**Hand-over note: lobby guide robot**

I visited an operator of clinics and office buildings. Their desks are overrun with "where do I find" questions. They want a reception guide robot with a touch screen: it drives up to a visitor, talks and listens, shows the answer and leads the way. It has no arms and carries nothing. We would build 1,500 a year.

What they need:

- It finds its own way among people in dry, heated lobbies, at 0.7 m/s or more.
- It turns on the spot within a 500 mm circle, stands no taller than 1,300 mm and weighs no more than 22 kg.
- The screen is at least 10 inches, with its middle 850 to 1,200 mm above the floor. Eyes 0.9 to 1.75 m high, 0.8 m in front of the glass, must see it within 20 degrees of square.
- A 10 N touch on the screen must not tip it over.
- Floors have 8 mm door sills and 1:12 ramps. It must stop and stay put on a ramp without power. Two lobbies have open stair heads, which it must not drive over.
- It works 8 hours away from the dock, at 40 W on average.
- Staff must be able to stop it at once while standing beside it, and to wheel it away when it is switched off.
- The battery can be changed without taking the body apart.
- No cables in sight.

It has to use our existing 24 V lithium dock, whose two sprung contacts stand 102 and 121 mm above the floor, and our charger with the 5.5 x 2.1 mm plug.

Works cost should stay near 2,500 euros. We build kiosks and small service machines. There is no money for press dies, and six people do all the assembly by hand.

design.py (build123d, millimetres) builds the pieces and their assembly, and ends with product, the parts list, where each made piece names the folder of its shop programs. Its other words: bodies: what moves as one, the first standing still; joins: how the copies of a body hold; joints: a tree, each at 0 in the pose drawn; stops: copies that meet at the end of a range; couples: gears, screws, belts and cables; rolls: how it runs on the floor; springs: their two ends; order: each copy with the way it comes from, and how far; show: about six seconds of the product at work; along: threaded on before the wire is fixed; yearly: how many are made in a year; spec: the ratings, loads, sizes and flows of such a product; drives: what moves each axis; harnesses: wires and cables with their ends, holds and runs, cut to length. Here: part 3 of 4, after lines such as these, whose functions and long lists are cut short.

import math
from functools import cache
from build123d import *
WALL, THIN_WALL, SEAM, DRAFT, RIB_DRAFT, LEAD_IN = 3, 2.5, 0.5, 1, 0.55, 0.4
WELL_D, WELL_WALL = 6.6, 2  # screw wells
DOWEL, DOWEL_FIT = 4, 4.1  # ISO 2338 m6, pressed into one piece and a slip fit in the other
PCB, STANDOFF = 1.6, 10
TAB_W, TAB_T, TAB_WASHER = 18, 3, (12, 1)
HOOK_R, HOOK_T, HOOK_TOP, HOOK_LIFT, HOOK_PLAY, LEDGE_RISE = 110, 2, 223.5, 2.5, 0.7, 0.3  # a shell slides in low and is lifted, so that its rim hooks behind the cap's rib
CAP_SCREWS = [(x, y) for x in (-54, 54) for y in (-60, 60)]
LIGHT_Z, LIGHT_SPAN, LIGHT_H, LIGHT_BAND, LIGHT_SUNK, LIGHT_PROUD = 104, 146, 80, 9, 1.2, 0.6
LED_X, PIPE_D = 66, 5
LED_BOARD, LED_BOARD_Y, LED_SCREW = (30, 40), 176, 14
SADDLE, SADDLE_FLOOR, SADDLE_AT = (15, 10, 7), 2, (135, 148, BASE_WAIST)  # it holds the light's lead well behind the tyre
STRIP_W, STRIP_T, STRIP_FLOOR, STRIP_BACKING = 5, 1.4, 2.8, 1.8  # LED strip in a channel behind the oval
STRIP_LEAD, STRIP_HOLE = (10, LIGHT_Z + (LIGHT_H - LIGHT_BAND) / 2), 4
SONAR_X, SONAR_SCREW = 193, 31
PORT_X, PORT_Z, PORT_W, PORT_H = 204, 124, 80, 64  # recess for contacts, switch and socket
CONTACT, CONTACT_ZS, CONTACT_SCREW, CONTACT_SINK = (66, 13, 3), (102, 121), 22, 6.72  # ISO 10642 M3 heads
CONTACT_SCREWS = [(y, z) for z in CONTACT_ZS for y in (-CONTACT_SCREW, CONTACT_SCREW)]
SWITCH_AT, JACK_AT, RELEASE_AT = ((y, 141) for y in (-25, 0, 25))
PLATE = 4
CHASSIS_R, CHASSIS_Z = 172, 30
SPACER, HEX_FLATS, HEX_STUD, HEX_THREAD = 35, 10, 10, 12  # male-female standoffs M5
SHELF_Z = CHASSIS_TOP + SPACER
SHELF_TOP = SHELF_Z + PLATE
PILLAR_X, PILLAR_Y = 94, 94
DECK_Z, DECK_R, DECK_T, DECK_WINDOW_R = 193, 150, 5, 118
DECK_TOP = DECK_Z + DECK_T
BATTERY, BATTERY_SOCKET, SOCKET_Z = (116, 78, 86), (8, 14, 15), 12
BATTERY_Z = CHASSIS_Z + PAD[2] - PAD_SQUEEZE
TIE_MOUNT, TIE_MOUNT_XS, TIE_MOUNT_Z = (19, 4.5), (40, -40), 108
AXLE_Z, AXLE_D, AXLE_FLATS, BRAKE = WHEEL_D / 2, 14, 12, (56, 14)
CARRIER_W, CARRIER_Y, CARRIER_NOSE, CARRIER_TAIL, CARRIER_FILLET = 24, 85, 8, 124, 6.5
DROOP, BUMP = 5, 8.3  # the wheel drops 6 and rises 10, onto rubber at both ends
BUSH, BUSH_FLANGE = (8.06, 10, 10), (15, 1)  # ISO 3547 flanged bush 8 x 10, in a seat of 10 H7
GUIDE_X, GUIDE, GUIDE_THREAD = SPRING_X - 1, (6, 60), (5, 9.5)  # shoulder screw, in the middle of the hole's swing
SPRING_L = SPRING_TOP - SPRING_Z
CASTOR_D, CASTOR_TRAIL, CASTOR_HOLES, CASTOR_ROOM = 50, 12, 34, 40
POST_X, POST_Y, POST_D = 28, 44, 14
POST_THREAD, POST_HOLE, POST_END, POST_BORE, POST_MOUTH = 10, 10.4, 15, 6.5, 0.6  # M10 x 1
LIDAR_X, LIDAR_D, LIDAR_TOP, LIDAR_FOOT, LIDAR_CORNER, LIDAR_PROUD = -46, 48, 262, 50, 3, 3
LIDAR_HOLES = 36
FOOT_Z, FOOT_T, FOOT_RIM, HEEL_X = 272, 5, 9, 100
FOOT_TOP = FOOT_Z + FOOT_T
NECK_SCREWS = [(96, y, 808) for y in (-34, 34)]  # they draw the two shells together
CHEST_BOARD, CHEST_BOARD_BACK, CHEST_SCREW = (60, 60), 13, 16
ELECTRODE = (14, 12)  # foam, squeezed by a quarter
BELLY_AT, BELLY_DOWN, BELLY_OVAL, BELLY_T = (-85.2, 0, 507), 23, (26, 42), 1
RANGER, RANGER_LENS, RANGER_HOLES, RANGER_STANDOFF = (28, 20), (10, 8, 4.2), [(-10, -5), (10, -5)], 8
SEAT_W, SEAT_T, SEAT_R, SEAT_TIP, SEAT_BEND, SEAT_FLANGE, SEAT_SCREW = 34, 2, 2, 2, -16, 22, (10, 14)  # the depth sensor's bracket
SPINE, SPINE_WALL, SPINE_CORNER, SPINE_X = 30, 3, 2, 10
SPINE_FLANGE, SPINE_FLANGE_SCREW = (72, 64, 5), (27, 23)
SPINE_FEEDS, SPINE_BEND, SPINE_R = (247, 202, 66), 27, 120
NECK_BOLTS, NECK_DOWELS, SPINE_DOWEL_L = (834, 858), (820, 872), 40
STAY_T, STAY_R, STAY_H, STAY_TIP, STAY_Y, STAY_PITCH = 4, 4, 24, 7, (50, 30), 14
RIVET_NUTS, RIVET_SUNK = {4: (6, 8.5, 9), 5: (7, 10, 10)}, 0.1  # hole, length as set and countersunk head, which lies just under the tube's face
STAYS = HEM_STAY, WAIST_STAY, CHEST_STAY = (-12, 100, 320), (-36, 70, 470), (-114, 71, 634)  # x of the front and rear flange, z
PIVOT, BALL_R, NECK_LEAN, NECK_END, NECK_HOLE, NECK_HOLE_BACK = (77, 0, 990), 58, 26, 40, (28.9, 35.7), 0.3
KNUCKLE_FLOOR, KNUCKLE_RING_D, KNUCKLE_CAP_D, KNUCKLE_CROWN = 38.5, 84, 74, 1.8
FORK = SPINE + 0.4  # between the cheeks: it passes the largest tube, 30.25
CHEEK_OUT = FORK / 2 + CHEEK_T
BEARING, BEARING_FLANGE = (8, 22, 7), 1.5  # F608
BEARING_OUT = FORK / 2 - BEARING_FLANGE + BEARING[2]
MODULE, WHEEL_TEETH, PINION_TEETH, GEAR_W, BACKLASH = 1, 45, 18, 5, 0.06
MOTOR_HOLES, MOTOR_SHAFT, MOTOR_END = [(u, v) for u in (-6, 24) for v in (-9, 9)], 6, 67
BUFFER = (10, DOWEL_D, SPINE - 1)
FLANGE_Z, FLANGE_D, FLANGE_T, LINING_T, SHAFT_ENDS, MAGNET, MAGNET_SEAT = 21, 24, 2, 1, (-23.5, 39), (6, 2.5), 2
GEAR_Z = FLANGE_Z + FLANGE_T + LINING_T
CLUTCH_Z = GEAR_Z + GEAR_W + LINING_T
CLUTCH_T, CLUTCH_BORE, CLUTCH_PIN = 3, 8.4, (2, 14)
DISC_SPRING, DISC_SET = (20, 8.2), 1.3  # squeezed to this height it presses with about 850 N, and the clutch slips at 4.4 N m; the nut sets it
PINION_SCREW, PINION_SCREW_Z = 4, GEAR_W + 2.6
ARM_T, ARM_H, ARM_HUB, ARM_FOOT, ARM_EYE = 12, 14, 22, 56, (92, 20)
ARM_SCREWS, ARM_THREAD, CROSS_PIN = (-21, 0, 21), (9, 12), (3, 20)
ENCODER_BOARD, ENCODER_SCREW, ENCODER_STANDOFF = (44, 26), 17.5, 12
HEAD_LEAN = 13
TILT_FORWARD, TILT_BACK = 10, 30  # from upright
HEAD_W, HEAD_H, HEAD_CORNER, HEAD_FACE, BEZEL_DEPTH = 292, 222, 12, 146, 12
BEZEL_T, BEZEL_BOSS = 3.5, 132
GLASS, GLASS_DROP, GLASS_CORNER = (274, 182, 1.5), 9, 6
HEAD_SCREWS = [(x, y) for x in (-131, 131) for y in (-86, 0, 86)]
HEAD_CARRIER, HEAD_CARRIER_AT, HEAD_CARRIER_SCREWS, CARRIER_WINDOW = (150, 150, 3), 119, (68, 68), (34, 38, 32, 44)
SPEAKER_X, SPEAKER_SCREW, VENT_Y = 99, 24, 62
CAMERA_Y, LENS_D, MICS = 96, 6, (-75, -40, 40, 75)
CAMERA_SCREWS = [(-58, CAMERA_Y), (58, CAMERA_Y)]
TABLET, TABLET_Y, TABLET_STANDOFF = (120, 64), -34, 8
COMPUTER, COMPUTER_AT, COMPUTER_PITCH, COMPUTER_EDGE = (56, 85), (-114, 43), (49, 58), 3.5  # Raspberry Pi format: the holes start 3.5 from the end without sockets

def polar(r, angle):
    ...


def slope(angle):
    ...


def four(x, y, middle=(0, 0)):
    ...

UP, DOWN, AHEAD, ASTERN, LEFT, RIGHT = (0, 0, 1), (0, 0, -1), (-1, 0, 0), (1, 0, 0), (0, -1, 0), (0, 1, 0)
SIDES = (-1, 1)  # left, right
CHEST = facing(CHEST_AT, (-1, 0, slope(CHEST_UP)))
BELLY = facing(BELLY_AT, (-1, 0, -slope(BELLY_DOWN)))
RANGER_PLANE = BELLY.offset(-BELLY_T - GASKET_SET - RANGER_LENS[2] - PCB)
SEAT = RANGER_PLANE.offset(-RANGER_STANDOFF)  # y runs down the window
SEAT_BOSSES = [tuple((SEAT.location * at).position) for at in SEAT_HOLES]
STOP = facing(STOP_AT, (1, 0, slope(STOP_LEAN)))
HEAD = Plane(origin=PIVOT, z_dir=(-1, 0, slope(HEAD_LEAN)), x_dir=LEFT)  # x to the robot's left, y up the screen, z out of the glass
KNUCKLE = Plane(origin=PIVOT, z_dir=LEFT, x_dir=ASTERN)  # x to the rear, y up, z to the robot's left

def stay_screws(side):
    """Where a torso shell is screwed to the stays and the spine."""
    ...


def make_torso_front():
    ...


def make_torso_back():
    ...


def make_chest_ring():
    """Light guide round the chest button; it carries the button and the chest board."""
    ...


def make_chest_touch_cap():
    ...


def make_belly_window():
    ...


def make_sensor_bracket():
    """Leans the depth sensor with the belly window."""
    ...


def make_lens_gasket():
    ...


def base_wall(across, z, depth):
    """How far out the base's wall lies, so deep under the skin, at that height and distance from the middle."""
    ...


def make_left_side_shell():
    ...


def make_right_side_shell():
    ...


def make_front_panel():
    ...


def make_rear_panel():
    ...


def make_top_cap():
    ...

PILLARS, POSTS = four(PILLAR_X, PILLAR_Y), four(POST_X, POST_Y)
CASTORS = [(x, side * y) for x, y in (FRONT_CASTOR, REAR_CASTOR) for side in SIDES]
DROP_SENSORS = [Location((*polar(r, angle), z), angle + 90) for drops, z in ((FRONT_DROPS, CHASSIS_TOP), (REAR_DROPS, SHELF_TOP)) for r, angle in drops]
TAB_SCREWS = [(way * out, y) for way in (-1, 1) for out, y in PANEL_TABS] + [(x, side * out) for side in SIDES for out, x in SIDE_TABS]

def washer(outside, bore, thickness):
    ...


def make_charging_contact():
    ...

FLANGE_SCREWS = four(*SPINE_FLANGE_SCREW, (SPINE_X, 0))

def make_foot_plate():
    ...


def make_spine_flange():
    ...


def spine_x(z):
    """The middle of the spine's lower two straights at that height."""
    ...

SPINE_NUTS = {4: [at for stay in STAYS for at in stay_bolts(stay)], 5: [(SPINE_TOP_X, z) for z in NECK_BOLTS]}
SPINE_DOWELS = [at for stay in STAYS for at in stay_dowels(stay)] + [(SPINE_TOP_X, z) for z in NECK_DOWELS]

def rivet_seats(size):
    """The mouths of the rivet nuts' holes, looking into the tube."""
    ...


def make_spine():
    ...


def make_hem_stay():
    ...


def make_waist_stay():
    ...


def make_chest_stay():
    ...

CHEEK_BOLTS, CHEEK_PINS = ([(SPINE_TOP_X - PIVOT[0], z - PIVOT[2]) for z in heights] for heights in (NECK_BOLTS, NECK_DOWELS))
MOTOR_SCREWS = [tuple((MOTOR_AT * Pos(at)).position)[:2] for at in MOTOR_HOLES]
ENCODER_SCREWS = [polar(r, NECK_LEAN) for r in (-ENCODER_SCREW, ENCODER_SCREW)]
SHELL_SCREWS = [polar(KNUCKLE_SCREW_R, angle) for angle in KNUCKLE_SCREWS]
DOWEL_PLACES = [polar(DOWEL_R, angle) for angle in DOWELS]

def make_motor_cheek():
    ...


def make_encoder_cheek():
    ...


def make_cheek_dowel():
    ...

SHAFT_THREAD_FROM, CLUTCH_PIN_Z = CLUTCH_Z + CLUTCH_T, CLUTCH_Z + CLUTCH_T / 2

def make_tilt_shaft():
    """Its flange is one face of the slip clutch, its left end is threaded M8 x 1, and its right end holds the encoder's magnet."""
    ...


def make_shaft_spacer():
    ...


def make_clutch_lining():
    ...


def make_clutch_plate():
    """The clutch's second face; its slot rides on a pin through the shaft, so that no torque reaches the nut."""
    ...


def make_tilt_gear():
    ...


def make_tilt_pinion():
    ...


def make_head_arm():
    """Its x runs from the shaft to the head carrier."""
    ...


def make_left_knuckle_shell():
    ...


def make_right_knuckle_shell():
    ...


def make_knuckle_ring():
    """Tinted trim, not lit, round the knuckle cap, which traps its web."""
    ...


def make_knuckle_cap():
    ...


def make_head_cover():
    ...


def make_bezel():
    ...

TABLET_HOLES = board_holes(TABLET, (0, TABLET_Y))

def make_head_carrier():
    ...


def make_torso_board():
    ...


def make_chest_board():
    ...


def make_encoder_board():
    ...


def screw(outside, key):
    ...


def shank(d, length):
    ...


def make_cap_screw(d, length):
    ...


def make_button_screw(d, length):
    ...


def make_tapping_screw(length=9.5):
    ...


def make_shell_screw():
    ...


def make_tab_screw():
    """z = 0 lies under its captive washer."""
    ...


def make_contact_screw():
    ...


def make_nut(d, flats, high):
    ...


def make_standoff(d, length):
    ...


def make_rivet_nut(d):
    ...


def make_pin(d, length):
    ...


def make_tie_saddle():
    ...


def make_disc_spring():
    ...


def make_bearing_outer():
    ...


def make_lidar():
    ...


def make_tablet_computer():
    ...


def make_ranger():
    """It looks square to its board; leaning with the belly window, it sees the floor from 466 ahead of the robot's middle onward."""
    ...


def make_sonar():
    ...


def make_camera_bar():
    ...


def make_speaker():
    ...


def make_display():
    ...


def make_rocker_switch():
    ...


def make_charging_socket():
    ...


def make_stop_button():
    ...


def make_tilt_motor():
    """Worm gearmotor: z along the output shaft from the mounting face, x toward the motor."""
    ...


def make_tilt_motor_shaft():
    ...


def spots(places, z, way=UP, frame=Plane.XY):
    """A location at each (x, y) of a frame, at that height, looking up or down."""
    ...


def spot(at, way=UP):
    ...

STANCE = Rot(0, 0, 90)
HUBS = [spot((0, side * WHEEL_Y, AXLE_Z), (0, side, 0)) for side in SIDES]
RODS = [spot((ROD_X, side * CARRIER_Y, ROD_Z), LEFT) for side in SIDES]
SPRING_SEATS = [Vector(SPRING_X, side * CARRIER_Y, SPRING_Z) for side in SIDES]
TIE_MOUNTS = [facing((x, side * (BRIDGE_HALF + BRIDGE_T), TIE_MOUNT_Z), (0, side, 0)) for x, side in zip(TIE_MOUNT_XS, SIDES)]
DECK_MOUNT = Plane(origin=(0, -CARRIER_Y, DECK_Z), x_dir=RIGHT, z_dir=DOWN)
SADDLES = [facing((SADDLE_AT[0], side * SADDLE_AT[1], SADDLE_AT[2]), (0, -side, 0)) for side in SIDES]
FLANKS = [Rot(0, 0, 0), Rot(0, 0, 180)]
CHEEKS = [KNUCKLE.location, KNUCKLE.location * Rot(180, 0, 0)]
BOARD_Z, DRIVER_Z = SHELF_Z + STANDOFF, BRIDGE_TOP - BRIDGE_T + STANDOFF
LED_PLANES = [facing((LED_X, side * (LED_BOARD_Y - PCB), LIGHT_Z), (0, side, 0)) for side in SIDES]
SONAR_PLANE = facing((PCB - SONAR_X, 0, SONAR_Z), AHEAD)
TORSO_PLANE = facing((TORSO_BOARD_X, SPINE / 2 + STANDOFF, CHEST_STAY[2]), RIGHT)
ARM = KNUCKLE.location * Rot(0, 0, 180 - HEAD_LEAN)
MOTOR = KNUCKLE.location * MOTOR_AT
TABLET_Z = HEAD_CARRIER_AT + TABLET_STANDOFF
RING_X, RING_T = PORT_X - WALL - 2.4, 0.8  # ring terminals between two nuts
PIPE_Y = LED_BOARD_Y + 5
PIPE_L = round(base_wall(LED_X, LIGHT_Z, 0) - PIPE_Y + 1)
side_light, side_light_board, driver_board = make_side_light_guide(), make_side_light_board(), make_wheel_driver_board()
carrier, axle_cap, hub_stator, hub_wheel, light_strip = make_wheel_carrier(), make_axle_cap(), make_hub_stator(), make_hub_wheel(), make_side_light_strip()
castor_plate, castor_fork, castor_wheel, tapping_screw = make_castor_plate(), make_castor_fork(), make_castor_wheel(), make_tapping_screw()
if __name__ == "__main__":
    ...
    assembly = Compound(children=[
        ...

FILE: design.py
        *[at * make_nut(POST_THREAD, 16, 8.4) for at in spots(POSTS, DECK_Z, DOWN) + spots(POSTS, FOOT_TOP)],  # Post nut
        Location((LIDAR_X, 0, DECK_TOP)) * make_lidar(),  # Lidar-1
        *[at * make_button_screw(3, 10) for at in spots(four(LIDAR_HOLES / 2, LIDAR_HOLES / 2, (LIDAR_X, 0)), DECK_Z, DOWN)],  # Unit screw
        Location() * make_top_cap(),  # Top cap-1
        *[at * make_tapping_screw(13) for at in spots(CAP_SCREWS, DECK_Z, DOWN)],  # Top cap screw
        Location() * make_front_panel(),  # Front panel-1
        SONAR_PLANE.location * make_sonar(),  # Ultrasonic sensor-1
        *[at * tapping_screw for at in spots([(-SONAR_SCREW, 0), (SONAR_SCREW, 0)], 0, DOWN, SONAR_PLANE)],  # Panel screw
        Location() * make_rear_panel(),  # Rear panel-1
        *[at * make_charging_contact() for at in spots([(0, z) for z in CONTACT_ZS], PORT_X, UP, Plane.YZ)],  # Charging contact
        *[at * make_contact_screw() for at in spots(CONTACT_SCREWS, PORT_X + CONTACT[2], UP, Plane.YZ)],  # Contact screw
        *[at * make_nut(3, 5.5, 2.4) for at in spots(CONTACT_SCREWS, PORT_X - WALL, DOWN, Plane.YZ) + spots(CONTACT_SCREWS[1::2], RING_X - RING_T, DOWN, Plane.YZ)],  # Contact nut
        spot((PORT_X, *SWITCH_AT), ASTERN) * make_rocker_switch(),  # Main switch-1
        spot((PORT_X, *RELEASE_AT), ASTERN) * make_rocker_switch(),  # Brake release switch-1
        spot((PORT_X, *JACK_AT), ASTERN) * make_charging_socket(),  # Charging socket-1
        spot((PORT_X - WALL, *JACK_AT), AHEAD) * make_nut(8, 13, 4),  # Socket nut-1
        Location() * make_left_side_shell(),  # Left side shell-1
        Location() * make_right_side_shell(),  # Right side shell-1
        *[flank * light_strip for flank in FLANKS],  # Side light strip
        *[flank * side_light for flank in FLANKS],  # Side light guide
        *[spot((LED_X, side * PIPE_Y, LIGHT_Z), (0, side, 0)) * make_pin(PIPE_D, PIPE_L) for side in SIDES],  # Light pipe
        *[at.location * side_light_board for at in LED_PLANES],  # Side light board
        *[at.location * make_tie_saddle() for at in SADDLES],  # Tie saddle
        *[at * tapping_screw for board, saddle in zip(LED_PLANES, SADDLES) for at in spots([(0, -LED_SCREW), (0, LED_SCREW)], 0, DOWN, board) + spots([(0, 0)], SADDLE_FLOOR, UP, saddle)],  # Side screw
        *[at * make_tab_screw() for at in spots(TAB_SCREWS, CHASSIS_Z - TAB_T, DOWN)],  # Tab screw
        Location((0, 0, FOOT_Z)) * make_foot_plate(),  # Foot plate-1
        Location((SPINE_X, 0, FOOT_TOP)) * make_spine_flange(),  # Spine flange-1
        *[at * make_cap_screw(5, 10) for at in spots(FLANGE_SCREWS, FOOT_TOP + SPINE_FLANGE[2])],  # Flange screw
        Location() * make_spine(),  # Spine-1
        *[at.offset(RIVET_SUNK).location * make_rivet_nut(4) for at in rivet_seats(4)],  # Stay rivet nut
        *[at.offset(RIVET_SUNK).location * make_rivet_nut(5) for at in rivet_seats(5)],  # Cheek rivet nut
        *[spot((x, -SPINE_DOWEL_L / 2, z), RIGHT) * make_pin(DOWEL, SPINE_DOWEL_L) for x, z in SPINE_DOWELS],  # Spine dowel
        *[Location((0, 0, HEM_STAY[2]), (turn, 0, 0)) * make_hem_stay() for turn in (180, 0)],  # Hem stay
        *[Location((0, 0, WAIST_STAY[2]), (turn, 0, 0)) * make_waist_stay() for turn in (180, 0)],  # Waist stay
        *[Location((0, 0, CHEST_STAY[2]), (turn, 0, 0)) * make_chest_stay() for turn in (180, 0)],  # Chest stay
        *[spot((x, side * (SPINE / 2 + STAY_T), z), (0, side, 0)) * make_button_screw(4, 12) for side in SIDES for x, z in SPINE_NUTS[4]],  # Stay screw
        TORSO_PLANE.location * make_torso_board(),  # Torso board-1
        KNUCKLE.offset(FORK / 2).location * make_motor_cheek(),  # Motor cheek-1
        KNUCKLE.offset(-CHEEK_OUT).location * make_encoder_cheek(),  # Encoder cheek-1

        *[at * make_button_screw(5, 16) for at in spots(CHEEK_BOLTS, CHEEK_OUT, UP, KNUCKLE) + spots(CHEEK_BOLTS, -CHEEK_OUT, DOWN, KNUCKLE)],  # Cheek screw
        *[at * make_cheek_dowel() for at in spots(DOWEL_PLACES, -CHEEK_OUT, UP, KNUCKLE)],  # Cheek dowel
        *[side * Pos(0, 0, BEARING_OUT - BEARING[2]) * make_bearing_outer() for side in CHEEKS],  # Bearing outer ring
        *[side * Pos(0, 0, BEARING_OUT - BEARING[2]) * washer(12.5, BEARING[0], BEARING[2]) for side in CHEEKS],  # Bearing inner ring
        *[at * washer(*BUFFER) for at in spots(DOWEL_PLACES[1:], FORK / 2, DOWN, KNUCKLE)],  # Tilt buffer
        MOTOR * Pos(0, 0, FORK / 2) * make_tilt_motor(),  # Tilt motor-1
        MOTOR * Pos(0, 0, FORK / 2) * make_tilt_motor_shaft(),  # Tilt motor output-1
        *[at * make_button_screw(3, 10) for at in spots(MOTOR_SCREWS, CHEEK_OUT, UP, KNUCKLE)],  # Unit screw
        MOTOR * Pos(0, 0, GEAR_Z) * make_tilt_pinion(),  # Tilt pinion-1
        MOTOR * spot((MOTOR_SHAFT / 2 + 3.5, 0, GEAR_Z + PINION_SCREW_Z), ASTERN) * screw(shank(PINION_SCREW, 4), 2),  # Pinion set screw-1
        ARM * make_tilt_shaft(),  # Tilt shaft-1
        ARM * make_head_arm(),  # Head arm-1
        ARM * spot((0, -CROSS_PIN[1] / 2, 0), RIGHT) * make_pin(*CROSS_PIN),  # Cross pin-1
        *[side * Pos(0, 0, ARM_T / 2) * make_shaft_spacer() for side in CHEEKS],  # Shaft spacer
        ARM * Pos(0, 0, SHAFT_ENDS[0] + MAGNET_SEAT - MAGNET[1]) * make_pin(*MAGNET),  # Encoder magnet-1
        *[ARM * Pos(0, 0, z) * make_clutch_lining() for z in (GEAR_Z - LINING_T, GEAR_Z + GEAR_W)],  # Clutch lining
        KNUCKLE.location * Location((0, 0, GEAR_Z), NECK_LEAN + 90) * make_tilt_gear(),  # Tilt gear-1
        ARM * Pos(0, 0, CLUTCH_Z) * make_clutch_plate(),  # Clutch plate-1
        ARM * spot((0, -CLUTCH_PIN[1] / 2, CLUTCH_PIN_Z), RIGHT) * make_pin(*CLUTCH_PIN),  # Clutch pin-1
        ARM * Pos(0, 0, CLUTCH_Z + CLUTCH_T) * make_disc_spring(),  # Disc spring-1
        ARM * Pos(0, 0, CLUTCH_Z + CLUTCH_T + DISC_SET) * make_nut(8, 13, 4),  # Clutch nut-1
        *[at * make_standoff(3, ENCODER_STANDOFF) for at in spots(ENCODER_SCREWS, -FORK / 2, DOWN, KNUCKLE)],  # Cheek standoff
        KNUCKLE.location * Location((0, 0, -FORK / 2 - ENCODER_STANDOFF - PCB), NECK_LEAN) * make_encoder_board(),  # Encoder board-1
        *[at * make_button_screw(3, 6) for at in spots(ENCODER_SCREWS, -FORK / 2 - ENCODER_STANDOFF - PCB, DOWN, KNUCKLE) + spots(TABLET_HOLES, TABLET_Z + PCB, UP, HEAD)],  # Board screw
        Location() * make_torso_front(),  # Torso front-1
        Location() * make_torso_back(),  # Torso back-1
        *[spot((x + STAY_T, y, z), ASTERN) * make_shell_screw() for x, y, z in stay_screws(-1)],  # Front screw
        *[spot((x + WELL_WALL, y, z), ASTERN) * make_button_screw(4, 6) for x, y, z in stay_screws(1)],  # Back screw
        *[spot((x + WELL_WALL, y, z), ASTERN) * make_shell_screw() for x, y, z in NECK_SCREWS],  # Neck screw
        BELLY.offset(-BELLY_T).location * make_belly_window(),  # Belly window-1
        RANGER_PLANE.location * make_ranger(),  # Depth sensor-1
        RANGER_PLANE.offset(PCB + RANGER_LENS[2]).location * make_lens_gasket(),  # Lens gasket-1
        SEAT.location * make_sensor_bracket(),  # Sensor bracket-1
        *[at * make_standoff(3, RANGER_STANDOFF) for at in spots(RANGER_HOLES, 0, UP, SEAT)],  # Sensor standoff
        *[at * make_button_screw(3, 6) for at in spots(RANGER_HOLES, PCB, UP, RANGER_PLANE)],  # Sensor screw
        CHEST.location * make_chest_ring(),  # Chest ring-1
        CHEST.location * make_chest_touch_cap(),  # Chest touch cap-1
        CHEST.offset(-CHEST_BOARD_BACK).location * make_pin(*ELECTRODE),  # Touch electrode-1
        CHEST.offset(-CHEST_BOARD_BACK - PCB).location * make_chest_board(),  # Chest board-1
        *[at * tapping_screw for at in [spot((x + SEAT_T, y, z), ASTERN) for x, y, z in SEAT_BOSSES] + spots([(-CHEST_SCREW, 0), (CHEST_SCREW, 0)], -CHEST_BOARD_BACK - PCB, DOWN, CHEST)],  # Chest screw
        STOP.location * make_stop_button(),  # Emergency stop button-1
        STOP.reverse().offset(WALL).location * make_nut(16, 19, 4),  # Button nut-1
        KNUCKLE.location * make_left_knuckle_shell(),  # Left knuckle shell-1
        KNUCKLE.location * make_right_knuckle_shell(),  # Right knuckle shell-1
        *[at * make_button_screw(3, 6) for at in spots(SHELL_SCREWS, CHEEK_OUT + WELL_WALL, UP, KNUCKLE) + spots(SHELL_SCREWS, -CHEEK_OUT - WELL_WALL, DOWN, KNUCKLE)],  # Knuckle screw
        *[side * Pos(0, 0, KNUCKLE_FLOOR) * Rot(0, 0, 90) * make_knuckle_ring() for side in CHEEKS],  # Knuckle ring
        *[side * Pos(0, 0, KNUCKLE_FLOOR) * make_knuckle_cap() for side in CHEEKS],  # Knuckle cap
        HEAD.location * make_head_cover(),  # Head cover-1
        HEAD.offset(HEAD_CARRIER_AT).location * make_head_carrier(),  # Head carrier-1
        *[at * make_button_screw(4, 10) for at in spots([(0, y) for y in ARM_SCREWS], HEAD_CARRIER_AT + HEAD_CARRIER[2], UP, HEAD)],  # Arm screw
        *[at * make_speaker() for at in spots([(-SPEAKER_X, 0), (SPEAKER_X, 0)], HEAD_CARRIER_AT, UP, HEAD)],  # Speaker
        *[at * tapping_screw for at in spots(four(SPEAKER_X, SPEAKER_SCREW), HEAD_CARRIER_AT + 2, UP, HEAD) + spots(four(*HEAD_CARRIER_SCREWS), HEAD_CARRIER_AT + HEAD_CARRIER[2], UP, HEAD)],  # Cover screw
        *[at * make_standoff(3, TABLET_STANDOFF) for at in spots(TABLET_HOLES, HEAD_CARRIER_AT, UP, HEAD)],  # Head standoff
        HEAD.location * Pos(0, TABLET_Y, TABLET_Z) * make_tablet_computer(),  # Interface computer-1
        HEAD.location * make_bezel(),  # Bezel-1
        HEAD.location * Pos(0, CAMERA_Y, BEZEL_BOSS - PCB) * make_camera_bar(),  # Camera-1
        *[at * tapping_screw for at in spots(CAMERA_SCREWS, BEZEL_BOSS - PCB, DOWN, HEAD) + spots(HEAD_SCREWS, BEZEL_BOSS - WELL_WALL, DOWN, HEAD)],  # Bezel screw
        HEAD.location * Pos(0, -GLASS_DROP, HEAD_FACE - GLASS[2]) * make_display(),  # Touch display-1
    ])
    assembly.location = STANCE


# ---------------------------------------------------------------- product


def world(point):
    """A point or direction of the robot's own frame, in the product's."""
    return [round(v, 4) + 0 for v in (STANCE * Pos(point)).position]


def joint(name, kind, on, moves, at, axis, **more):
    return {"name": name, "type": kind, "on": on, "moves": moves, "at": world(at), "axis": world(axis), **more}


def copies(name, first, last=None):
    """Names of the copies first to last, or of the first so many."""
    return [f"{name}-{k}" for k in (range(first, last + 1) if last else range(1, first + 1))]


def put(names, way=UP, travel=60):
    return {"put": [names] if isinstance(names, str) else names, "from": world(way), "travel": travel}


def group(name, first, *steps):
    return {"group": name, "steps": [{"put": [first]}, *steps]}


def made(material, finish, *names):
    return {name: {"folder": name.lower().replace(" ", "_"), "material": material, "finish": finish} for name in names}


def standard(size, *names):
    return {name: {"bought": size} for name in names}


def bought(name, material, finish, grams, *threads):
    return {"bought": name, "material": material, "finish": finish, "grams": grams, **({"threads": list(threads)} if threads else {})}


def thread(male, d, pitch, start, end, at=(0, 0)):
    return {"male": male, "d": d, "pitch": pitch, "from": [*at, start], "to": [*at, end]}


def hex_standoff(length):
    threads = thread(True, 5, 0.8, 0, -HEX_STUD), thread(False, 5, 0.8, length, length - HEX_THREAD)
    return bought(f"hexagon male-female standoff M5, {length} long", "steel", "zinc steel", round(0.68 * length), *threads)


FORWARD, BACKWARD = tuple(HEAD.z_dir), tuple(-HEAD.z_dir)
NAMED_SIDES = list(enumerate(("left", "right"), 1))
HUB_MOTOR = "brushless hub motor 24 V 100 W, 1.5 N m rated, 4.5 N m peak, 140 x 40 solid tyre, Hall sensors, 1024-line encoder and spring-applied brake 1 N m"
TILT_MOTOR = "self-locking worm gear motor 12 V 8 W, 120:1, 1.05 N m, with suppression capacitors"
CASTOR = "swivel castor 50 mm with top plate"
BEARING_NAME = "flanged ball bearing F608ZZ"

PIECES = {
    **made("ABS", "white plastic", "Left side shell", "Right side shell", "Front panel", "Rear panel", "Top cap", "Torso front", "Torso back", "Chest touch cap", "Left knuckle shell", "Right knuckle shell", "Knuckle cap"),
    **made("PC-ABS", "white plastic", "Head cover"),
    **made("PC-ABS", "#85858c plastic", "Bezel"),
    **made("PC", "#62b0d4 plastic", "Side light guide", "Chest ring"),
    **made("PC", "#a3c4d6 plastic", "Knuckle ring"),
    **made("acrylic", "#c2c2cc plastic", "Belly window"),
    **made("mild steel S235", "black paint", "Chassis plate", "Foot plate"),
    **made("mild steel S235", "zinc steel", "Front shelf", "Rear shelf", "Axle cap", "Battery hatch"),
    **made("aluminium 5052-H32", "aluminium", "Deck", "Battery bridge", "Hem stay", "Waist stay", "Chest stay", "Head carrier", "Sensor bracket"),
    **made("aluminium 6061-T6", "aluminium", "Wheel carrier", "Pivot block", "Spine flange", "Motor cheek", "Encoder cheek", "Head arm", "Shaft spacer"),
    **made("aluminium 6063-T6", "aluminium", "Spine"),
    **made("stainless steel 303", "stainless steel", "Cheek dowel", "Tilt shaft", "Tilt pinion", "Pivot rod"),
    **made("stainless steel 304", "stainless steel", "Clutch plate"),
    **made("free-cutting steel 11SMnPb30", "blackened steel", "Gap post"),
    **made("brass C360", "brass", "Tilt gear"),
    **made("brass C260", "nickel", "Charging contact"),
    **made("phenolic laminate", "brown plastic", "Clutch lining"),
    **made("spring steel", "blackened steel", "Wheel spring"),
    **made("foam", "black rubber", "Battery pad", "Lens gasket"),
    **made("FR4", "green", "Power board", "Motion board", "Wheel driver board", "Torso board", "Side light board", "Chest board", "Encoder board"),
    "Hub motor": bought(HUB_MOTOR, "steel", "steel", 1200),
    "Drive wheel": bought(HUB_MOTOR, "aluminium", "black rubber", 850),
    "Castor plate": bought(CASTOR, "steel", "zinc steel", 45),
    "Castor fork": bought(CASTOR, "steel", "zinc steel", 45),
    "Castor wheel": bought(CASTOR, "PA6", "grey plastic", 35),
    "Shelf spacer": hex_standoff(SPACER),
    "Deck pillar": hex_standoff(DECK_Z - SHELF_TOP),
    "Pivot bush": bought("flanged plain bush 8 x 10 x 10, dry-running", "acetal (POM)", "grey plastic", 0.6),
    "Spring guide screw": bought("socket shoulder screw 6 x 60, M5", "steel", "blackened steel", 17, thread(True, GUIDE_THREAD[0], 0.8, 0, -GUIDE_THREAD[1])),
    "Seat washer": bought("washer ISO 7094, 22 x 6.6 x 2", "steel", "zinc steel", 5),
    "Bump stop": bought("rubber sleeve 14 x 6 x 25", "rubber", "black rubber", 4),
    "Droop stop": bought("self-adhesive rubber washer 20 x 6 x 2", "rubber", "black rubber", 1),
    "Tie saddle": bought("screw-on cable tie saddle 15 x 10", "PA6", "white plastic", 1),
    "Battery": bought("lithium-ion battery pack 24 V 14 Ah (7S4P of 18650) with protection board, thermistor and XT30 socket", "PVC", "#1d62c4 plastic", 1550),
    "Navigation computer": bought("single-board computer 85 x 56, 5 V 6 W, with heat sink and Wi-Fi", "FR4", "#24573a plastic", 70),
    "Interface computer": bought("Android computer 120 x 64, 12 V 6 W, with heat sink, audio amplifier, CAN and Wi-Fi", "FR4", "#24573a plastic", 75),
    "Touch display": bought("11 inch touch display 4 W with bonded cover glass and adhesive frame", "glass", "#111634 plastic", 400),
    "Camera": bought("USB camera 2 MP with four-microphone array, 5 V 1 W", "FR4", "black plastic", 14),
    "Speaker": bought("loudspeaker 28 x 38, 4 ohm 3 W", "ABS", "black plastic", 18),
    "Lidar": bought("360 degree lidar, 25 m, 5 V 2 W", "PC", "black plastic", 140, *(thread(False, 3, 0.5, 0, 6, at) for at in four(LIDAR_HOLES / 2, LIDAR_HOLES / 2))),
    "Ultrasonic sensor": bought("ultrasonic range module 40 kHz, 5 V", "FR4", "black plastic", 10),
    "Drop sensor": bought("infrared drop sensor 5 V", "ABS", "black plastic", 4),
    "Depth sensor": bought("time-of-flight depth sensor module 5 V, 8 x 8 zones, 60 degree field, 3.5 m", "FR4", "black plastic", 5),
    "Tilt motor": bought(TILT_MOTOR, "steel", "zinc steel", 185, *(thread(False, 3, 0.5, 0, -7, at) for at in MOTOR_HOLES)),
    "Tilt motor output": bought(TILT_MOTOR, "steel", "steel", 25),
    "Bearing outer ring": bought(BEARING_NAME, "bearing steel 100Cr6", "steel", 9),
    "Bearing inner ring": bought(BEARING_NAME, "bearing steel 100Cr6", "steel", 4),
    "Tie mount": bought("self-adhesive cable tie mount 19 x 19", "PA6", "white plastic", 1),
    "Tab screw": bought("button head screw M4 with captive 12 mm washer", "steel", "zinc steel", 2, thread(True, 4, 0.7, 0, -TAB_T - PLATE)),
    "Encoder magnet": bought("diametrically magnetised neodymium magnet 6 x 2.5", "steel", "nickel", 0.5),
    "Side light strip": bought("blue LED strip 5 V 1.2 W, 5 mm wide, S-shaped to bend sideways, self-adhesive, with leads", "PET", "white plastic", 5),
    "Tilt buffer": bought("rubber sleeve 10 x 6 x 29", "rubber", "black rubber", 2),
    "Edge trim": bought("self-adhesive rubber edge trim for 4 mm sheet", "rubber", "black rubber", 1),
    "Stay rivet nut": bought("blind rivet nut M4, knurled, countersunk head", "steel", "zinc steel", 1, thread(False, 4, 0.7, 3.5, RIVET_NUTS[4][1])),
    "Cheek rivet nut": bought("blind rivet nut M5, knurled, countersunk head", "steel", "zinc steel", 1.5, thread(False, 5, 0.8, 4, RIVET_NUTS[5][1])),
    "Disc spring": bought("disc spring DIN 2093, 20 x 8.2 x 1, free height 1.55", "spring steel", "blackened steel", 2),
    "Light pipe": bought("light pipe 5 mm", "PC", "#a3c4d6 plastic", 0.5),
    "Touch electrode": bought("conductive foam touch electrode 14 mm, self-adhesive", "foam", "grey plastic", 0.3),
    "Emergency stop button": bought("latching emergency stop button 16 mm with two flats, two normally closed contacts, 30 V 2 A", "PA6", "red plastic", 18, thread(True, 16, 1, 0, -12)),
    "Button nut": bought("panel nut M16 x 1", "PA6", "black plastic", 1, thread(False, 16, 1, 0, 4)),
    "Main switch": {"bought": "SWITCH rocker", "finish": "black plastic"},
    "Brake release switch": {"bought": "SWITCH rocker", "finish": "yellow plastic"},
    **standard("JACK 5.5x2.1", "Charging socket"),
    **standard("ISO4762 M6x16", "Axle screw"),
    **standard("ISO4762 M4x12", "Block screw"),
    **standard("ISO4762 M5x10", "Flange screw"),
    **standard("ISO4762 M5x12", "Deck screw"),
    **standard("ISO7380 M5x12", "Shelf screw"),
    **standard("ISO7380 M5x16", "Cheek screw"),
    **standard("ISO7380 M4x6", "Bridge screw", "Castor screw", "Hatch screw", "Back screw"),
    **standard("ISO7380 M4x12", "Stay screw"),
    **standard("ISO7380 M4x10", "Arm screw"),
    **standard("ISO7380 M3x6", "Sensor screw", "Board screw", "Knuckle screw"),
    **standard("ISO7380 M3x10", "Unit screw"),
    **standard("ISO7380 M2.5x6", "Computer screw"),
    **standard("ISO10642 M3x12", "Contact screw"),
    **standard("ISO4026 M4x4", "Pinion set screw"),
    **standard("TAPPING 2.9x9.5", "Panel screw", "Side screw", "Chest screw", "Cover screw", "Bezel screw"),
    **standard("TAPPING 2.9x13", "Top cap screw"),
    **standard("TAPPING 4.2x16", "Front screw", "Neck screw"),
    **standard("ISO4032 M3", "Contact nut"),
    **standard("ISO4032 M5", "Guide lock nut"),
    **standard("ISO4035 M8x1", "Socket nut", "Clutch nut"),
    **standard("ISO4032 M10x1", "Post nut"),
    **standard("ISO2338 4x12", "Block dowel"),
    **standard("ISO2338 3x16", "Carrier pin"),
    **standard("ISO2338 4x40", "Spine dowel"),
    "Clutch pin": bought("hardened dowel pin ISO 8734, 2 m6 x 14", "bearing steel 100Cr6", "steel", 0.35),
    **standard("ISO2338 3x20", "Cross pin"),
    **standard("STANDOFF M3x8", "Head standoff", "Sensor standoff"),
    **standard("STANDOFF M3x10", "Standoff"),
    **standard("STANDOFF M3x12", "Cheek standoff"),
    **standard("STANDOFF M2.5x10", "Computer standoff"),
}

BODIES = {"base": ["Chassis plate-1"]}
JOINTS, STOPS, SPRINGS = [], [], []
for (k, side), seat in zip(NAMED_SIDES, SPRING_SEATS):
    BODIES[f"{side} carrier"] = [*(f"{part}-{k}" for part in ("Pivot rod", "Wheel carrier", "Carrier pin", "Hub motor", "Axle cap")), *copies("Axle screw", 4 * k - 3, 4 * k)]
    BODIES[f"{side} wheel"] = [f"Drive wheel-{k}"]
    JOINTS.append(joint(f"{side} suspension", "hinge", "base", f"{side} carrier", RODS[k - 1].position, LEFT, range=[-DROOP, BUMP], lifted=True))  # the wheel drops when a sill or a hand lifts the body
    JOINTS.append(joint(f"{side} wheel", "hinge", f"{side} carrier", f"{side} wheel", HUBS[k - 1].position, LEFT))
    STOPS += [{"joint": f"{side} suspension", "at": angle, "between": [f"Wheel carrier-{k}", f"{name} stop-{k}"]} for angle, name in ((-DROOP, "Droop"), (BUMP, "Bump"))]
    SPRINGS.append({"copy": f"Wheel spring-{k}", "from": ["base", world(seat + Vector(UP) * SPRING_L)], "to": [f"{side} carrier", world(seat)]})
for k, (x, y) in enumerate(CASTORS, 1):
    BODIES[f"castor fork {k}"], BODIES[f"castor wheel {k}"] = [f"Castor fork-{k}"], [f"Castor wheel-{k}"]
    JOINTS.append(joint(f"castor swivel {k}", "hinge", "base", f"castor fork {k}", [x, y, SHELF_Z - 9], UP))
    JOINTS.append(joint(f"castor wheel {k}", "hinge", f"castor fork {k}", f"castor wheel {k}", [x + CASTOR_TRAIL, y, CASTOR_D / 2], LEFT))
BODIES["head"] = [  # the gear is held by the clutch's friction alone, and slips when the head is forced
    "Head arm-1", "Tilt shaft-1", "Cross pin-1", "Encoder magnet-1", "Tilt gear-1", "Clutch pin-1", "Clutch plate-1", "Disc spring-1", "Clutch nut-1",
    "Head cover-1", "Head carrier-1", "Interface computer-1", "Bezel-1", "Camera-1", "Touch display-1",
    *copies("Bearing inner ring", 2), *copies("Shaft spacer", 2), *copies("Clutch lining", 2), *copies("Speaker", 2),
    *copies("Arm screw", 3), *copies("Cover screw", 8), *copies("Head standoff", 4), *copies("Board screw", 23, 26), *copies("Bezel screw", 8),
]
BODIES["tilt pinion"] = ["Tilt motor output-1", "Tilt pinion-1", "Pinion set screw-1"]
JOINTS.append(joint("head tilt", "hinge", "base", "head", PIVOT, RIGHT, range=[-TILT_FORWARD - HEAD_LEAN, TILT_BACK - HEAD_LEAN]))
JOINTS.append(joint("tilt pinion", "hinge", "base", "tilt pinion", MOTOR.position, RIGHT))

# Machine screws, the set screw and the nuts on metal go in with medium thread lock; they stand as plain threads
JOINS = [
    *([name, sheet, "press"] for sheet, names in {  # the standoffs are clinched into their sheet
        "Front shelf-1": copies("Standoff", 4) + copies("Computer standoff", 4),
        "Rear shelf-1": copies("Standoff", 5, 8),
        "Battery bridge-1": copies("Standoff", 9, 16),
        "Chest stay-2": copies("Standoff", 17, 20),
        "Head carrier-1": copies("Head standoff", 4),
        "Sensor bracket-1": copies("Sensor standoff", 2),
        "Pivot block-1": copies("Block dowel", 2) + copies("Pivot bush", 2),
        "Pivot block-2": copies("Block dowel", 3, 4) + copies("Pivot bush", 3, 4),
        "Wheel carrier-1": ["Carrier pin-1"],
        "Wheel carrier-2": ["Carrier pin-2"],
        "Spring guide screw-1": ["Bump stop-1"],
        "Spring guide screw-2": ["Bump stop-2"],
        "Spine-1": copies("Spine dowel", 8),
        "Motor cheek-1": ["Bearing outer ring-1", *copies("Cheek dowel", 3)],
        "Encoder cheek-1": ["Bearing outer ring-2", *copies("Cheek dowel", 3), *copies("Cheek standoff", 2)],
        "Tilt shaft-1": ["Clutch pin-1", *copies("Bearing inner ring", 2)],  # the rings are a push fit, held by the shoulder and spacers
        "Head arm-1": ["Cross pin-1"],
    }.items() for name in names),
    ["Spine-1", "Spine flange-1", "weld"],
    *([name, "Spine-1", "crimp"] for name in copies("Stay rivet nut", 12) + copies("Cheek rivet nut", 4)),
    *([name, "Front shelf-1", "glue"] for name in copies("Edge trim", 2)),
    *([name, "Rear shelf-1", "glue"] for name in copies("Edge trim", 3, 4)),
    ["Tie mount-3", "Deck-1", "glue"],
    ["Battery pad-1", "Battery hatch-1", "glue"],
    *([name, "Battery bridge-1", "glue"] for name in ("Battery pad-2", *copies("Tie mount", 2))),
    *([name, "Chassis plate-1", "glue"] for name in copies("Droop stop", 2)),
    *([f"{name}-{k}", f"{side.capitalize()} side shell-1", "glue"] for name in ("Side light strip", "Side light guide", "Light pipe") for k, side in NAMED_SIDES),
    ["Lens gasket-1", "Depth sensor-1", "glue"],
    ["Belly window-1", "Torso front-1", "glue"],
    ["Chest ring-1", "Torso front-1", "glue"],
    ["Chest touch cap-1", "Chest ring-1", "glue"],
    ["Touch electrode-1", "Chest board-1", "glue"],
    ["Encoder magnet-1", "Tilt shaft-1", "glue"],
    ["Touch display-1", "Bezel-1", "glue"],  # by its own frame of elastic foam tape, which is drawn as part of the glass
    *([name, "Rear panel-1", "snap"] for name in ("Main switch-1", "Brake release switch-1")),  # by their own spring ears, which are left off
    ["Knuckle cap-1", "Left knuckle shell-1", "snap"],
    ["Knuckle cap-2", "Right knuckle shell-1", "snap"],
]


def wheel_unit(k, side):
    """The rod is pushed through the pivot block and its carrier, and is pinned; then the motor is clamped, and the block is screwed to the chassis."""
    pair = lambda name: copies(name, 2 * k - 1, 2 * k)
    screws = lambda name: copies(name, 4 * k - 3, 4 * k)
    bushes = [{"put": [name], "path": [world((0, -way * (BUSH[2] + 1), 0)), world((0, 0, -40))]} for name, way in zip(pair("Pivot bush"), SIDES)]
    return [
        group(
            f"{side} arm", f"Pivot block-{k}", *bushes, put(pair("Block dowel"), DOWN),
            put(f"Wheel carrier-{k}", DOWN), put(f"Pivot rod-{k}", (0, SIDES[k - 1], 0)), put(f"Carrier pin-{k}"),
            put([f"Hub motor-{k}", f"Drive wheel-{k}"], UP, 120), put(f"Axle cap-{k}", UP, 90), put(screws("Axle screw"), UP, 90),
        ),
        put(f"@{side} arm", UP, 120), put(screws("Block screw"), DOWN),
    ]


def spring_unit(k, side):
    return [put(f"Wheel spring-{k}"), group(f"{side} guide", f"Spring guide screw-{k}", put(f"Seat washer-{k}", DOWN, 80), put(f"Bump stop-{k}", DOWN, 80)), put(f"@{side} guide", UP, 120)]


def castors(*numbers):
    return [put([f"Castor {part}-{k}" for part in ("plate", "fork", "wheel")], DOWN, 80) for k in numbers]


def hook_in(name, out, travel, screws):
    """A shell of the base slides in low, is lifted into the top cap, and is screwed to the chassis."""
    return [{"put": [name], "path": [world((0, 0, -HOOK_LIFT)), world(Vector(out) * travel)]}, put(copies("Tab screw", *screws), DOWN)]


def side_unit(k, side):
    out, inward = (LEFT, RIGHT) if k == 1 else (RIGHT, LEFT)
    return [
        group(f"{side} side", f"{side.capitalize()} side shell-1", put(f"Side light strip-{k}", out), put([f"Side light guide-{k}", f"Light pipe-{k}"], out), put([f"Side light board-{k}", f"Tie saddle-{k}"], inward, 140), put(copies("Side screw", 3 * k - 2, 3 * k), inward, 140)),
        *hook_in(f"@{side} side", out, 180, (3 * k + 2, 3 * k + 4)),
    ]


ORDER = [
    {"put": ["Chassis plate-1"]},
    put(copies("Drop sensor", 3) + copies("Droop stop", 2)), put(copies("Sensor screw", 6)),
    put(copies("Shelf spacer", 6)),
    *(step for k, side in NAMED_SIDES for step in wheel_unit(k, side)),
    *(step for k, side in NAMED_SIDES for step in spring_unit(k, side)), put(copies("Guide lock nut", 2), DOWN),
    group("front shelf", "Front shelf-1", put(copies("Standoff", 4) + copies("Computer standoff", 4), DOWN), *castors(1, 2), put(copies("Castor screw", 8), DOWN, 80), put(copies("Edge trim", 2), ASTERN)),
    group("rear shelf", "Rear shelf-1", put(copies("Standoff", 5, 8), DOWN), *castors(3, 4), put(copies("Castor screw", 9, 16), DOWN, 80), put(copies("Edge trim", 3, 4), AHEAD), put(copies("Drop sensor", 4, 6)), put(copies("Sensor screw", 7, 12))),
    put("@front shelf", UP, 160), put(["Shelf screw-1", *copies("Deck pillar", 2)], UP, 140),
    put("@rear shelf", UP, 210), put(["Shelf screw-2", *copies("Deck pillar", 3, 4)], UP, 140),
    group("bridge", "Battery bridge-1", put(copies("Standoff", 9, 16), DOWN, 110), put("Battery pad-2", DOWN, 100), put("Tie mount-1", LEFT), put("Tie mount-2", RIGHT)),
    put("@bridge", UP, 170), put(copies("Bridge screw", 4), UP, 170),
    put(["Motion board-1", "Power board-1", "Navigation computer-1", *copies("Wheel driver board", 2)], UP, 130),
    put(copies("Board screw", 16) + copies("Computer screw", 4), UP, 130),
    group("deck", "Deck-1", put(copies("Gap post", 4)), put(copies("Post nut", 4), DOWN), put("Lidar-1", UP, 100), put(copies("Unit screw", 4), DOWN), put("Top cap-1", UP, 100), put(["Tie mount-3", *copies("Top cap screw", 4)], DOWN)),
    put("@deck"), put(copies("Deck screw", 4), UP, 110),
    put("Foot plate-1"), put(copies("Post nut", 5, 8)),
    group("front panel", "Front panel-1", put("Ultrasonic sensor-1", ASTERN, 120), put(copies("Panel screw", 2), ASTERN, 120)),
    *hook_in("@front panel", AHEAD, 100, (1, 2)),
    group("rear panel", "Rear panel-1", put([*copies("Charging contact", 2), "Main switch-1", "Brake release switch-1", "Charging socket-1"], ASTERN), put(copies("Contact screw", 4), ASTERN), put([*copies("Contact nut", 4), "Socket nut-1"], AHEAD, 120), put(copies("Contact nut", 5, 6), AHEAD, 120)),
    *hook_in("@rear panel", ASTERN, 100, (3, 4)),
    *(step for k, side in NAMED_SIDES for step in side_unit(k, side)),
    group("spine", "Spine flange-1", put("Spine-1"), put(copies("Stay rivet nut", 6) + copies("Cheek rivet nut", 2) + copies("Spine dowel", 6), LEFT), put(copies("Stay rivet nut", 7, 12) + copies("Cheek rivet nut", 3, 4), RIGHT)),
    put("@spine"), put(copies("Flange screw", 4)),
    put(["Hem stay-1", "Waist stay-1", "Chest stay-1"], LEFT), put(copies("Stay screw", 6), LEFT),
    group("board stay", "Chest stay-2", put(copies("Standoff", 17, 20), LEFT), put("Torso board-1", RIGHT), put(copies("Board screw", 17, 20), RIGHT)),
    put("@board stay", RIGHT), put(["Hem stay-2", "Waist stay-2"], RIGHT), put(copies("Stay screw", 7, 12), RIGHT),
    group("encoder cheek", "Encoder cheek-1", put(["Bearing outer ring-2", "Bearing inner ring-2"], LEFT), put(copies("Cheek standoff", 2), LEFT)),
    group(
        "tilt unit", "Motor cheek-1",
        put(["Bearing outer ring-1", "Bearing inner ring-1"], RIGHT), put(copies("Cheek dowel", 3), RIGHT), put(copies("Tilt buffer", 2), RIGHT),
        put(["Tilt motor-1", "Tilt motor output-1"], RIGHT, 70), put(copies("Unit screw", 5, 8), LEFT),
        put("Tilt shaft-1", LEFT, 70), put("Shaft spacer-1", RIGHT), put("Head arm-1", RIGHT), put("Cross pin-1", HEAD.y_dir), put("Shaft spacer-2", RIGHT),
        put("@encoder cheek", RIGHT), put("Encoder magnet-1", RIGHT), put("Encoder board-1", RIGHT), put(copies("Board screw", 21, 22), RIGHT),
        *(put(name, LEFT) for name in ("Clutch lining-1", "Tilt gear-1", "Clutch lining-2")), put("Clutch pin-1", HEAD.y_dir),
        *(put(name, LEFT) for name in ("Clutch plate-1", "Disc spring-1", "Clutch nut-1", "Tilt pinion-1")),
        put("Pinion set screw-1", Plane(MOTOR).x_dir),
    ),
    put("@tilt unit", UP, 80), put(copies("Spine dowel", 7, 8), LEFT), put(copies("Cheek screw", 2), LEFT), put(copies("Cheek screw", 3, 4), RIGHT),
    group("chest button", "Chest board-1", put("Touch electrode-1", CHEST.z_dir), put("Chest ring-1", CHEST.z_dir), put(copies("Chest screw", 3, 4), -CHEST.z_dir), put("Chest touch cap-1", CHEST.z_dir)),
    group("depth sensor", "Sensor bracket-1", put(copies("Sensor standoff", 2), -BELLY.z_dir), put("Depth sensor-1", BELLY.z_dir), put(["Lens gasket-1", *copies("Sensor screw", 13, 14)], BELLY.z_dir)),
    group("torso front", "Torso front-1", put("@chest button", CHEST.z_dir), put("Belly window-1", BELLY.z_dir), put("@depth sensor", ASTERN), put(copies("Chest screw", 2), ASTERN)),
    put("@torso front", AHEAD, 300), put(copies("Front screw", 6), ASTERN),
    group("torso back", "Torso back-1", put("Emergency stop button-1", STOP.z_dir, 100), put("Button nut-1", -STOP.z_dir)),
    put("@torso back", ASTERN, 260), put(copies("Back screw", 7) + copies("Neck screw", 2), ASTERN),
    put("Left knuckle shell-1", LEFT), put("Right knuckle shell-1", RIGHT),
    *(put(names, way) for k, way in ((1, LEFT), (2, RIGHT)) for names in (copies("Knuckle screw", 2 * k - 1, 2 * k), f"Knuckle ring-{k}", f"Knuckle cap-{k}")),
    group("head carrier", "Head carrier-1", put(copies("Head standoff", 4), BACKWARD)),
    group("head cover", "Head cover-1", put(copies("Speaker", 2), FORWARD), put("@head carrier", FORWARD), put(copies("Cover screw", 8), FORWARD)),
    put("@head cover", FORWARD, 100), put(copies("Arm screw", 3), FORWARD),
    put("Interface computer-1", FORWARD), put(copies("Board screw", 23, 26), FORWARD),
    group("bezel", "Bezel-1", put("Camera-1", BACKWARD), put(copies("Bezel screw", 2), BACKWARD)),
    put("@bezel", FORWARD), put(copies("Bezel screw", 3, 8), BACKWARD),
    put("Touch display-1", FORWARD),
    put("Battery-1", DOWN, 130),
    group("hatch", "Battery hatch-1", put("Battery pad-1")),
    put("@hatch", DOWN), put(copies("Hatch screw", 4), DOWN),
]

# ---------------------------------------------------------------- wiring
# Rails
#   24 V, 10 A: battery > fuse > main switch > power board; the socket and the dock's contacts charge it through diodes and a 4 A fuse
#     The motion board reads both inlets, and holds the drive rail off while a charger's cord is in the socket
#   24 V, 2 x 4.2 A: soft-start MOSFET and relay in series on the power board > Left and Right driver harnesses > wheel driver boards
#   24 V, 2 x 0.17 A: the same switched rail > 1 A fuse > Left and Right motor harnesses > wheel brakes, which springs apply when it is off
#     The brake release switch feeds them from the pack, ahead of the main switch, by a 1 A fuse of its own; while it is on, the drive rail is held off
#   12 V, 3 A: converter on the power board > Trunk > torso board > Neck > interface computer, which feeds display, camera and speakers
#   5 V, 3 A: converter on the power board > Motion link > motion board > navigation computer, which feeds the lidar; sensors have 0.5 A fuses, side lights one of 1 A
# The sockets of bought units are plain blocks or faces
# Motors, sensors and buttons
#   hub motors with their Hall sensors and encoders: wheel driver boards, by the Left and Right motor harnesses
#     The boards give three times the rated current, 12.6 A, for the moment of climbing a sill, and limit the speed to 0.7 m/s
#   tilt motor: bridge on the torso board, by the Neck; its worm holds the head without power. Tilt encoder: torso board, by the Encoder harness
#   stop button: one contact, on 12 V behind a 2 A fuse, feeds the tilt bridge and, by the Trunk, the relay's coil; the other grounds the MOSFET's gate drive.
#     Either switch alone cuts both wheel drivers and drops the brakes, which stop the robot in 0.16 m plus their closing time and hold 1.9 times the pull of a 1:12 ramp.
#     Both switches also need the motion board's heartbeat. It reads both contacts, tries the switches at each halt, and after a stop waits for a reset on the screen
#   six drop sensors and ultrasonic sensor: motion board, the three rear drop sensors by the Motion link. Chest button and depth sensor: torso board
#   One CAN bus joins all controllers
# Edges in the floor
#   forward, at up to 0.7 m/s: the depth sensor sees the floor from 0.36 m ahead of the castors outward; a stop at 1.2 m/s2 takes 0.27 m with 0.1 s of delay
#   backward, turning, or with no floor in its view, at up to 0.2 m/s: the drop sensors lead every wheel by 29 or more, up to 80 degrees off square; a stop takes 21 with 0.02 s of delay

COLOURS = {"+": "red", "GND": "black", "CANH": "yellow", "CANL": "green", "GLOW": "blue"}
SPARE_COLOURS = ("white", "orange", "violet", "grey", "brown")


def plug(board, ref, **more):
    return {"board": board, "ref": ref, **more}


def end(on, by, at, out, row, **more):
    return {"on": on, "by": by, "at": world(at), "out": world(out), "row": world(row), **more}


def tie(on, at, along):
    return {"tie": on, "at": world(at), "along": world(along)}


def breakout(at, along):
    return {"at": world(at), "along": world(along)}


def leads(nets, size, amps, start="a", finish="b", first=1, first_there=None):
    """Wires from pin to pin, in turn."""
    colour = lambda k, net: COLOURS.get("+" if "+" in net else net, SPARE_COLOURS[(first + k) % len(SPARE_COLOURS)])
    return [[net, f"{start}.{first + k}", f"{finish}.{(first_there or first) + k}", f"{size} {colour(k, net)}", amps] for k, net in enumerate(nets.split())]


def run(*way, cover=None):
    via = [step if isinstance(step, (str, int)) else world(step) for step in way]
    return {"via": via, "cover": cover} if cover else via


def harness(name, after, ends, runs, wires, holds={}, **more):
    return {"name": name, "after": after, "ends": ends, "holds": holds, "runs": runs, "wires": wires, **more}


def in_head(x, y, z):
    return HEAD.from_local_coords((x, y, z))


def in_neck(down, ahead, y):
    """A point so far down the neck from the pivot, and so far ahead of the neck's middle."""
    return (KNUCKLE.location * Rot(0, 0, NECK_LEAN) * Pos(-ahead, -down, -y)).position


def on_spine(z, ahead, y):
    """A point beside the spine's leaning straight."""
    x, rise = polar(ahead, 180 - SPINE_BEND)
    return (spine_x(z) + x, y, z + rise)

def motor_harness(k, side, brake, way_to_brake, holds={}):
    """All cores come out of the hollow axle, and swing with it in a loop beside the battery bridge."""
    way, board, mount = SIDES[k - 1], f"Wheel driver board-{k}", TIE_MOUNTS[k - 1]
    axle_end = way * (CARRIER_Y - CARRIER_W / 2)
    cores = [polar(1.2, 120 * n) for n in range(3)] + [polar(2.8, 40 * n) for n in range(9)]
    pins = {str(n): world((x, axle_end, AXLE_Z + z)) for n, (x, z) in enumerate(cores, 1)}
    return harness(
        f"{side.capitalize()} motor", BASE_BOARDS,
        {"a": end(f"Hub motor-{k}", "lead", (0, axle_end, AXLE_Z), (0, -way, 0), UP, pins=pins), "b": plug(board, "J2"), "c": plug(board, "J3"), "d": plug(POWER, brake, keyed="by length")},
        [run("a", 75, "bridge", 75, "y", cover="sleeve"), run("y", 34, "b"), run("y", 100, (-way * 50, way * 5, 164), "c"), run("y", *way_to_brake, "d", cover="twisted")],
        leads("PHASE_U PHASE_V PHASE_W", "AWG20 silicone", 4.2) + leads("+5V GND HALL_U HALL_V HALL_W ENC_A ENC_B", "AWG28 silicone", 0.05, "a", "c", 4, 1) + leads("BRAKE+ BRAKE-", "AWG26 silicone", 0.17, "a", "d", 11, 1),
        {"bridge": tie(f"Tie mount-{k}", mount.offset(TIE_MOUNT[1] + 3.5).origin, UP), "y": breakout((-way * 34, way * 54, 168), (0, -way, 0)), **holds},
    )


def strip_harness(k, side):
    way, (x, z) = SIDES[k - 1], STRIP_LEAD
    lead = end(f"Side light strip-{k}", "lead", (x, way * base_wall(x, z, STRIP_FLOOR), z), (0, -way, 0), ASTERN, pitch=1.4)
    return harness(f"{side.capitalize()} strip", f"Side screw-{3 * k}", {"a": lead, "b": plug(f"Side light board-{k}", "J2", keyed="by length")}, [run("a", 80, (15, way * 190, 132), "b", cover="twisted")], leads("+5V GLOW", "AWG26", 0.25))


def light_harness(k, side, ref):
    """Tied to its shell on the bench; the slack for closing the shell lies over the rear shelf, and is too short to reach the tyre."""
    ends = {"a": plug(POWER, ref, keyed="by length", after=f"@{side} side"), "b": plug(f"Side light board-{k}", "J1")}
    holds = {"shell": tie(f"Tie saddle-{k}", SADDLES[k - 1].offset(SADDLE[2] + 1.2).origin, AHEAD)}
    return harness(f"{side.capitalize()} light", f"Side screw-{3 * k}", ends, [run("a", 135, (152, SIDES[k - 1] * 100, 145), "shell", 75, "b", cover="twisted")], leads("+5V_LIGHT>+5V GLOW", "AWG26", 0.25), holds)


def drop_harness(k, name, board, ref, way, holds={}):
    at = Plane(DROP_SENSORS[k - 1])
    sensor = end(f"Drop sensor-{k}", "JST PH 3", at.offset(12).origin, UP, at.x_dir)
    return harness(f"{name} drop sensor", BASE_BOARDS, {"a": plug(board, ref, keyed="by length"), "b": sensor}, [run("a", *way, "b", cover="twisted")], leads(f"+5V_AUX GND DROP_{name.upper().replace(' ', '_')}", "AWG26", 0.03), holds)


def trunk_plug(out, mates, **more):
    """One of the pair at which the torso parts from the base."""
    return {"by": "JST SM 6", "at": world((POST_X, 30, 350)), "out": world(out), "row": world(ASTERN), "mates": mates, **more}


def speaker_harness(k, side):
    out = HEAD.x_dir * side
    ends = {"a": end(f"Speaker-{k}", "lead", in_head(side * (SPEAKER_X - 9), 0, HEAD_CARRIER_AT + 5.5), -out, HEAD.y_dir, pitch=2), "b": end(TABLET_NAME, "JST PH 2", in_head(side * TABLET[0] / 2, TABLET_Y - 6, TABLET_SOCKET_Z), out, HEAD.y_dir)}
    return harness(f"Speaker {k}", "Board screw-26", ends, [run("a", 60, in_head(side * 78, -20, 128), "b", cover="twisted")], leads(f"SPEAKER{k}+ SPEAKER{k}-", "AWG26", 0.6))


POWER, MOTION, TORSO_HUB, TABLET_NAME = "Power board-1", "Motion board-1", "Torso board-1", "Interface computer-1"
BASE_BOARDS, NECK_FITTED = "Computer screw-4", "Cheek screw-4"
TABLET_SOCKET_Z, TABLET_EDGE = TABLET_Z + PCB + 3, TABLET_Y + TABLET[1] / 2
SPINE_FRONT, UP_SPINE, UP_NECK = SPINE_X - SPINE / 2 - 2.3, (slope(SPINE_BEND), 0, 1), (-slope(NECK_LEAN), 0, 1)
TRUNK_WIRES = leads("+12V GND", "AWG22", 2) + leads("CANH CANL STOP_IN STOP_RET", "AWG26", 0.05, first=3)

HARNESSES = [
    harness(
        "Battery", BASE_BOARDS,
        {"a": end("Battery-1", "XT30", ((BATTERY[0] + BATTERY_SOCKET[0]) / 2, 0, BATTERY_Z + SOCKET_Z + BATTERY_SOCKET[2]), UP, RIGHT), "b": plug(POWER, "J1")},
        [run("a", 190, (66, -4, 100), (70, -40, 125), (68, -75, 160), "pillar", 62, "b")],
        [["GND", "a.1", "b.1", "AWG16 silicone black", 10], ["PACK", "a.2", "b.2", "AWG16 silicone red", 10]],
        {"pillar": tie("Deck pillar-3", (PILLAR_X - 7, 4 - PILLAR_Y, 152), DOWN)},
    ),
    harness(
        "Left driver", BASE_BOARDS, {"a": plug(POWER, "J5", keyed="by length"), "b": plug("Wheel driver board-1", "J1")},
        [run("a", 145, (80, 5, 148), (55, 25, 176), "b", cover="twisted")],
        leads("MOTOR>+24V GND", "AWG18 silicone", 4.2) + leads("CANH CANL", "AWG22", 0.05, first=3),
    ),
    harness(
        "Right driver", "Deck screw-4", {"a": plug(POWER, "J4", keyed="by length"), "b": plug("Wheel driver board-2", "J1")},
        [run("a", 135, (76, -26, 160), "deck", 90, (-22, -30, 182), "b", cover="twisted")],
        leads("MOTOR>+24V GND", "AWG18 silicone", 4.2) + leads("CANH CANL", "AWG22", 0.05, first=3),
        {"deck": {"by": "tape", "on": "Deck-1", **breakout((25, -22, DECK_Z - 2.5), AHEAD)}},
    ),
    motor_harness(1, "Left", "J9", [135, (60, -36, 172), (88, -36, 135)]),
    motor_harness(2, "Right", "J10", [146, (-10, 48, 164), (30, 70, 162), "pillar", 125, (95, 25, 118)], {"pillar": tie("Deck pillar-4", (PILLAR_X - 7.2, PILLAR_Y, 150), DOWN)}),
    harness(
        "Motion link", "Deck screw-4", {"a": plug(POWER, "J6"), "b": plug(MOTION, "J1")},
        [run("a", 72, "rear", 118, "deck", 116, "front", 70, "b", cover="braid")],
        leads("+5V GND", "AWG22", 2.2) + leads("CANH CANL BATTERY ARMED DOCKED", "AWG26", 0.05, first=3) + leads("GLOW", "AWG26", 0.5, first=8) + leads("CUT RELEASE BUTTON LOOP WATCHDOG DROP_REAR_LEFT DROP_REAR_RIGHT DROP_REAR", "AWG26", 0.05, first=9),
        {
            "rear": tie("Deck pillar-3", (PILLAR_X, 8.1 - PILLAR_Y, 146), UP),
            "deck": tie("Tie mount-3", DECK_MOUNT.offset(TIE_MOUNT[1] + 3.1).origin, AHEAD),
            "front": tie("Deck pillar-1", (-PILLAR_X, 8.1 - PILLAR_Y, 150), DOWN),
        },
    ),
    harness(
        "Computer", BASE_BOARDS,
        {"a": plug(MOTION, "J2"), "b": end("Navigation computer-1", "JST XH 4", (COMPUTER_AT[0], COMPUTER_AT[1] - 34, BOARD_Z + PCB + 7), UP, ASTERN)},
        [run("a", 60, "b")], leads("+5V GND", "AWG22", 1.6) + leads("LINK_TX LINK_RX", "AWG26", 0.01, first=3),
    ),
    drop_harness(1, "Front", MOTION, "J4", [100, (-155, -10, 107), (-168, 0, 78)]),
    drop_harness(2, "Left", MOTION, "J5", [50, (-108, -90, 110), "pillar", 48], {"pillar": tie("Deck pillar-1", (-PILLAR_X - 6.9, -PILLAR_Y, 88), DOWN)}),
    drop_harness(3, "Right", MOTION, "J6", [100, (-145, 10, 103), "shelf", 90, (-128, 92, 98), "pillar", 48], {"shelf": {"by": "tape", "on": "Front shelf-1", **breakout((-150, 62, SHELF_TOP + 1.1), RIGHT)}, "pillar": tie("Deck pillar-2", (-PILLAR_X - 6.9, PILLAR_Y, 88), DOWN)}),
    drop_harness(4, "Rear", POWER, "J11", [60]),
    drop_harness(5, "Rear left", POWER, "J12", [85]),
    drop_harness(6, "Rear right", POWER, "J13", [85]),
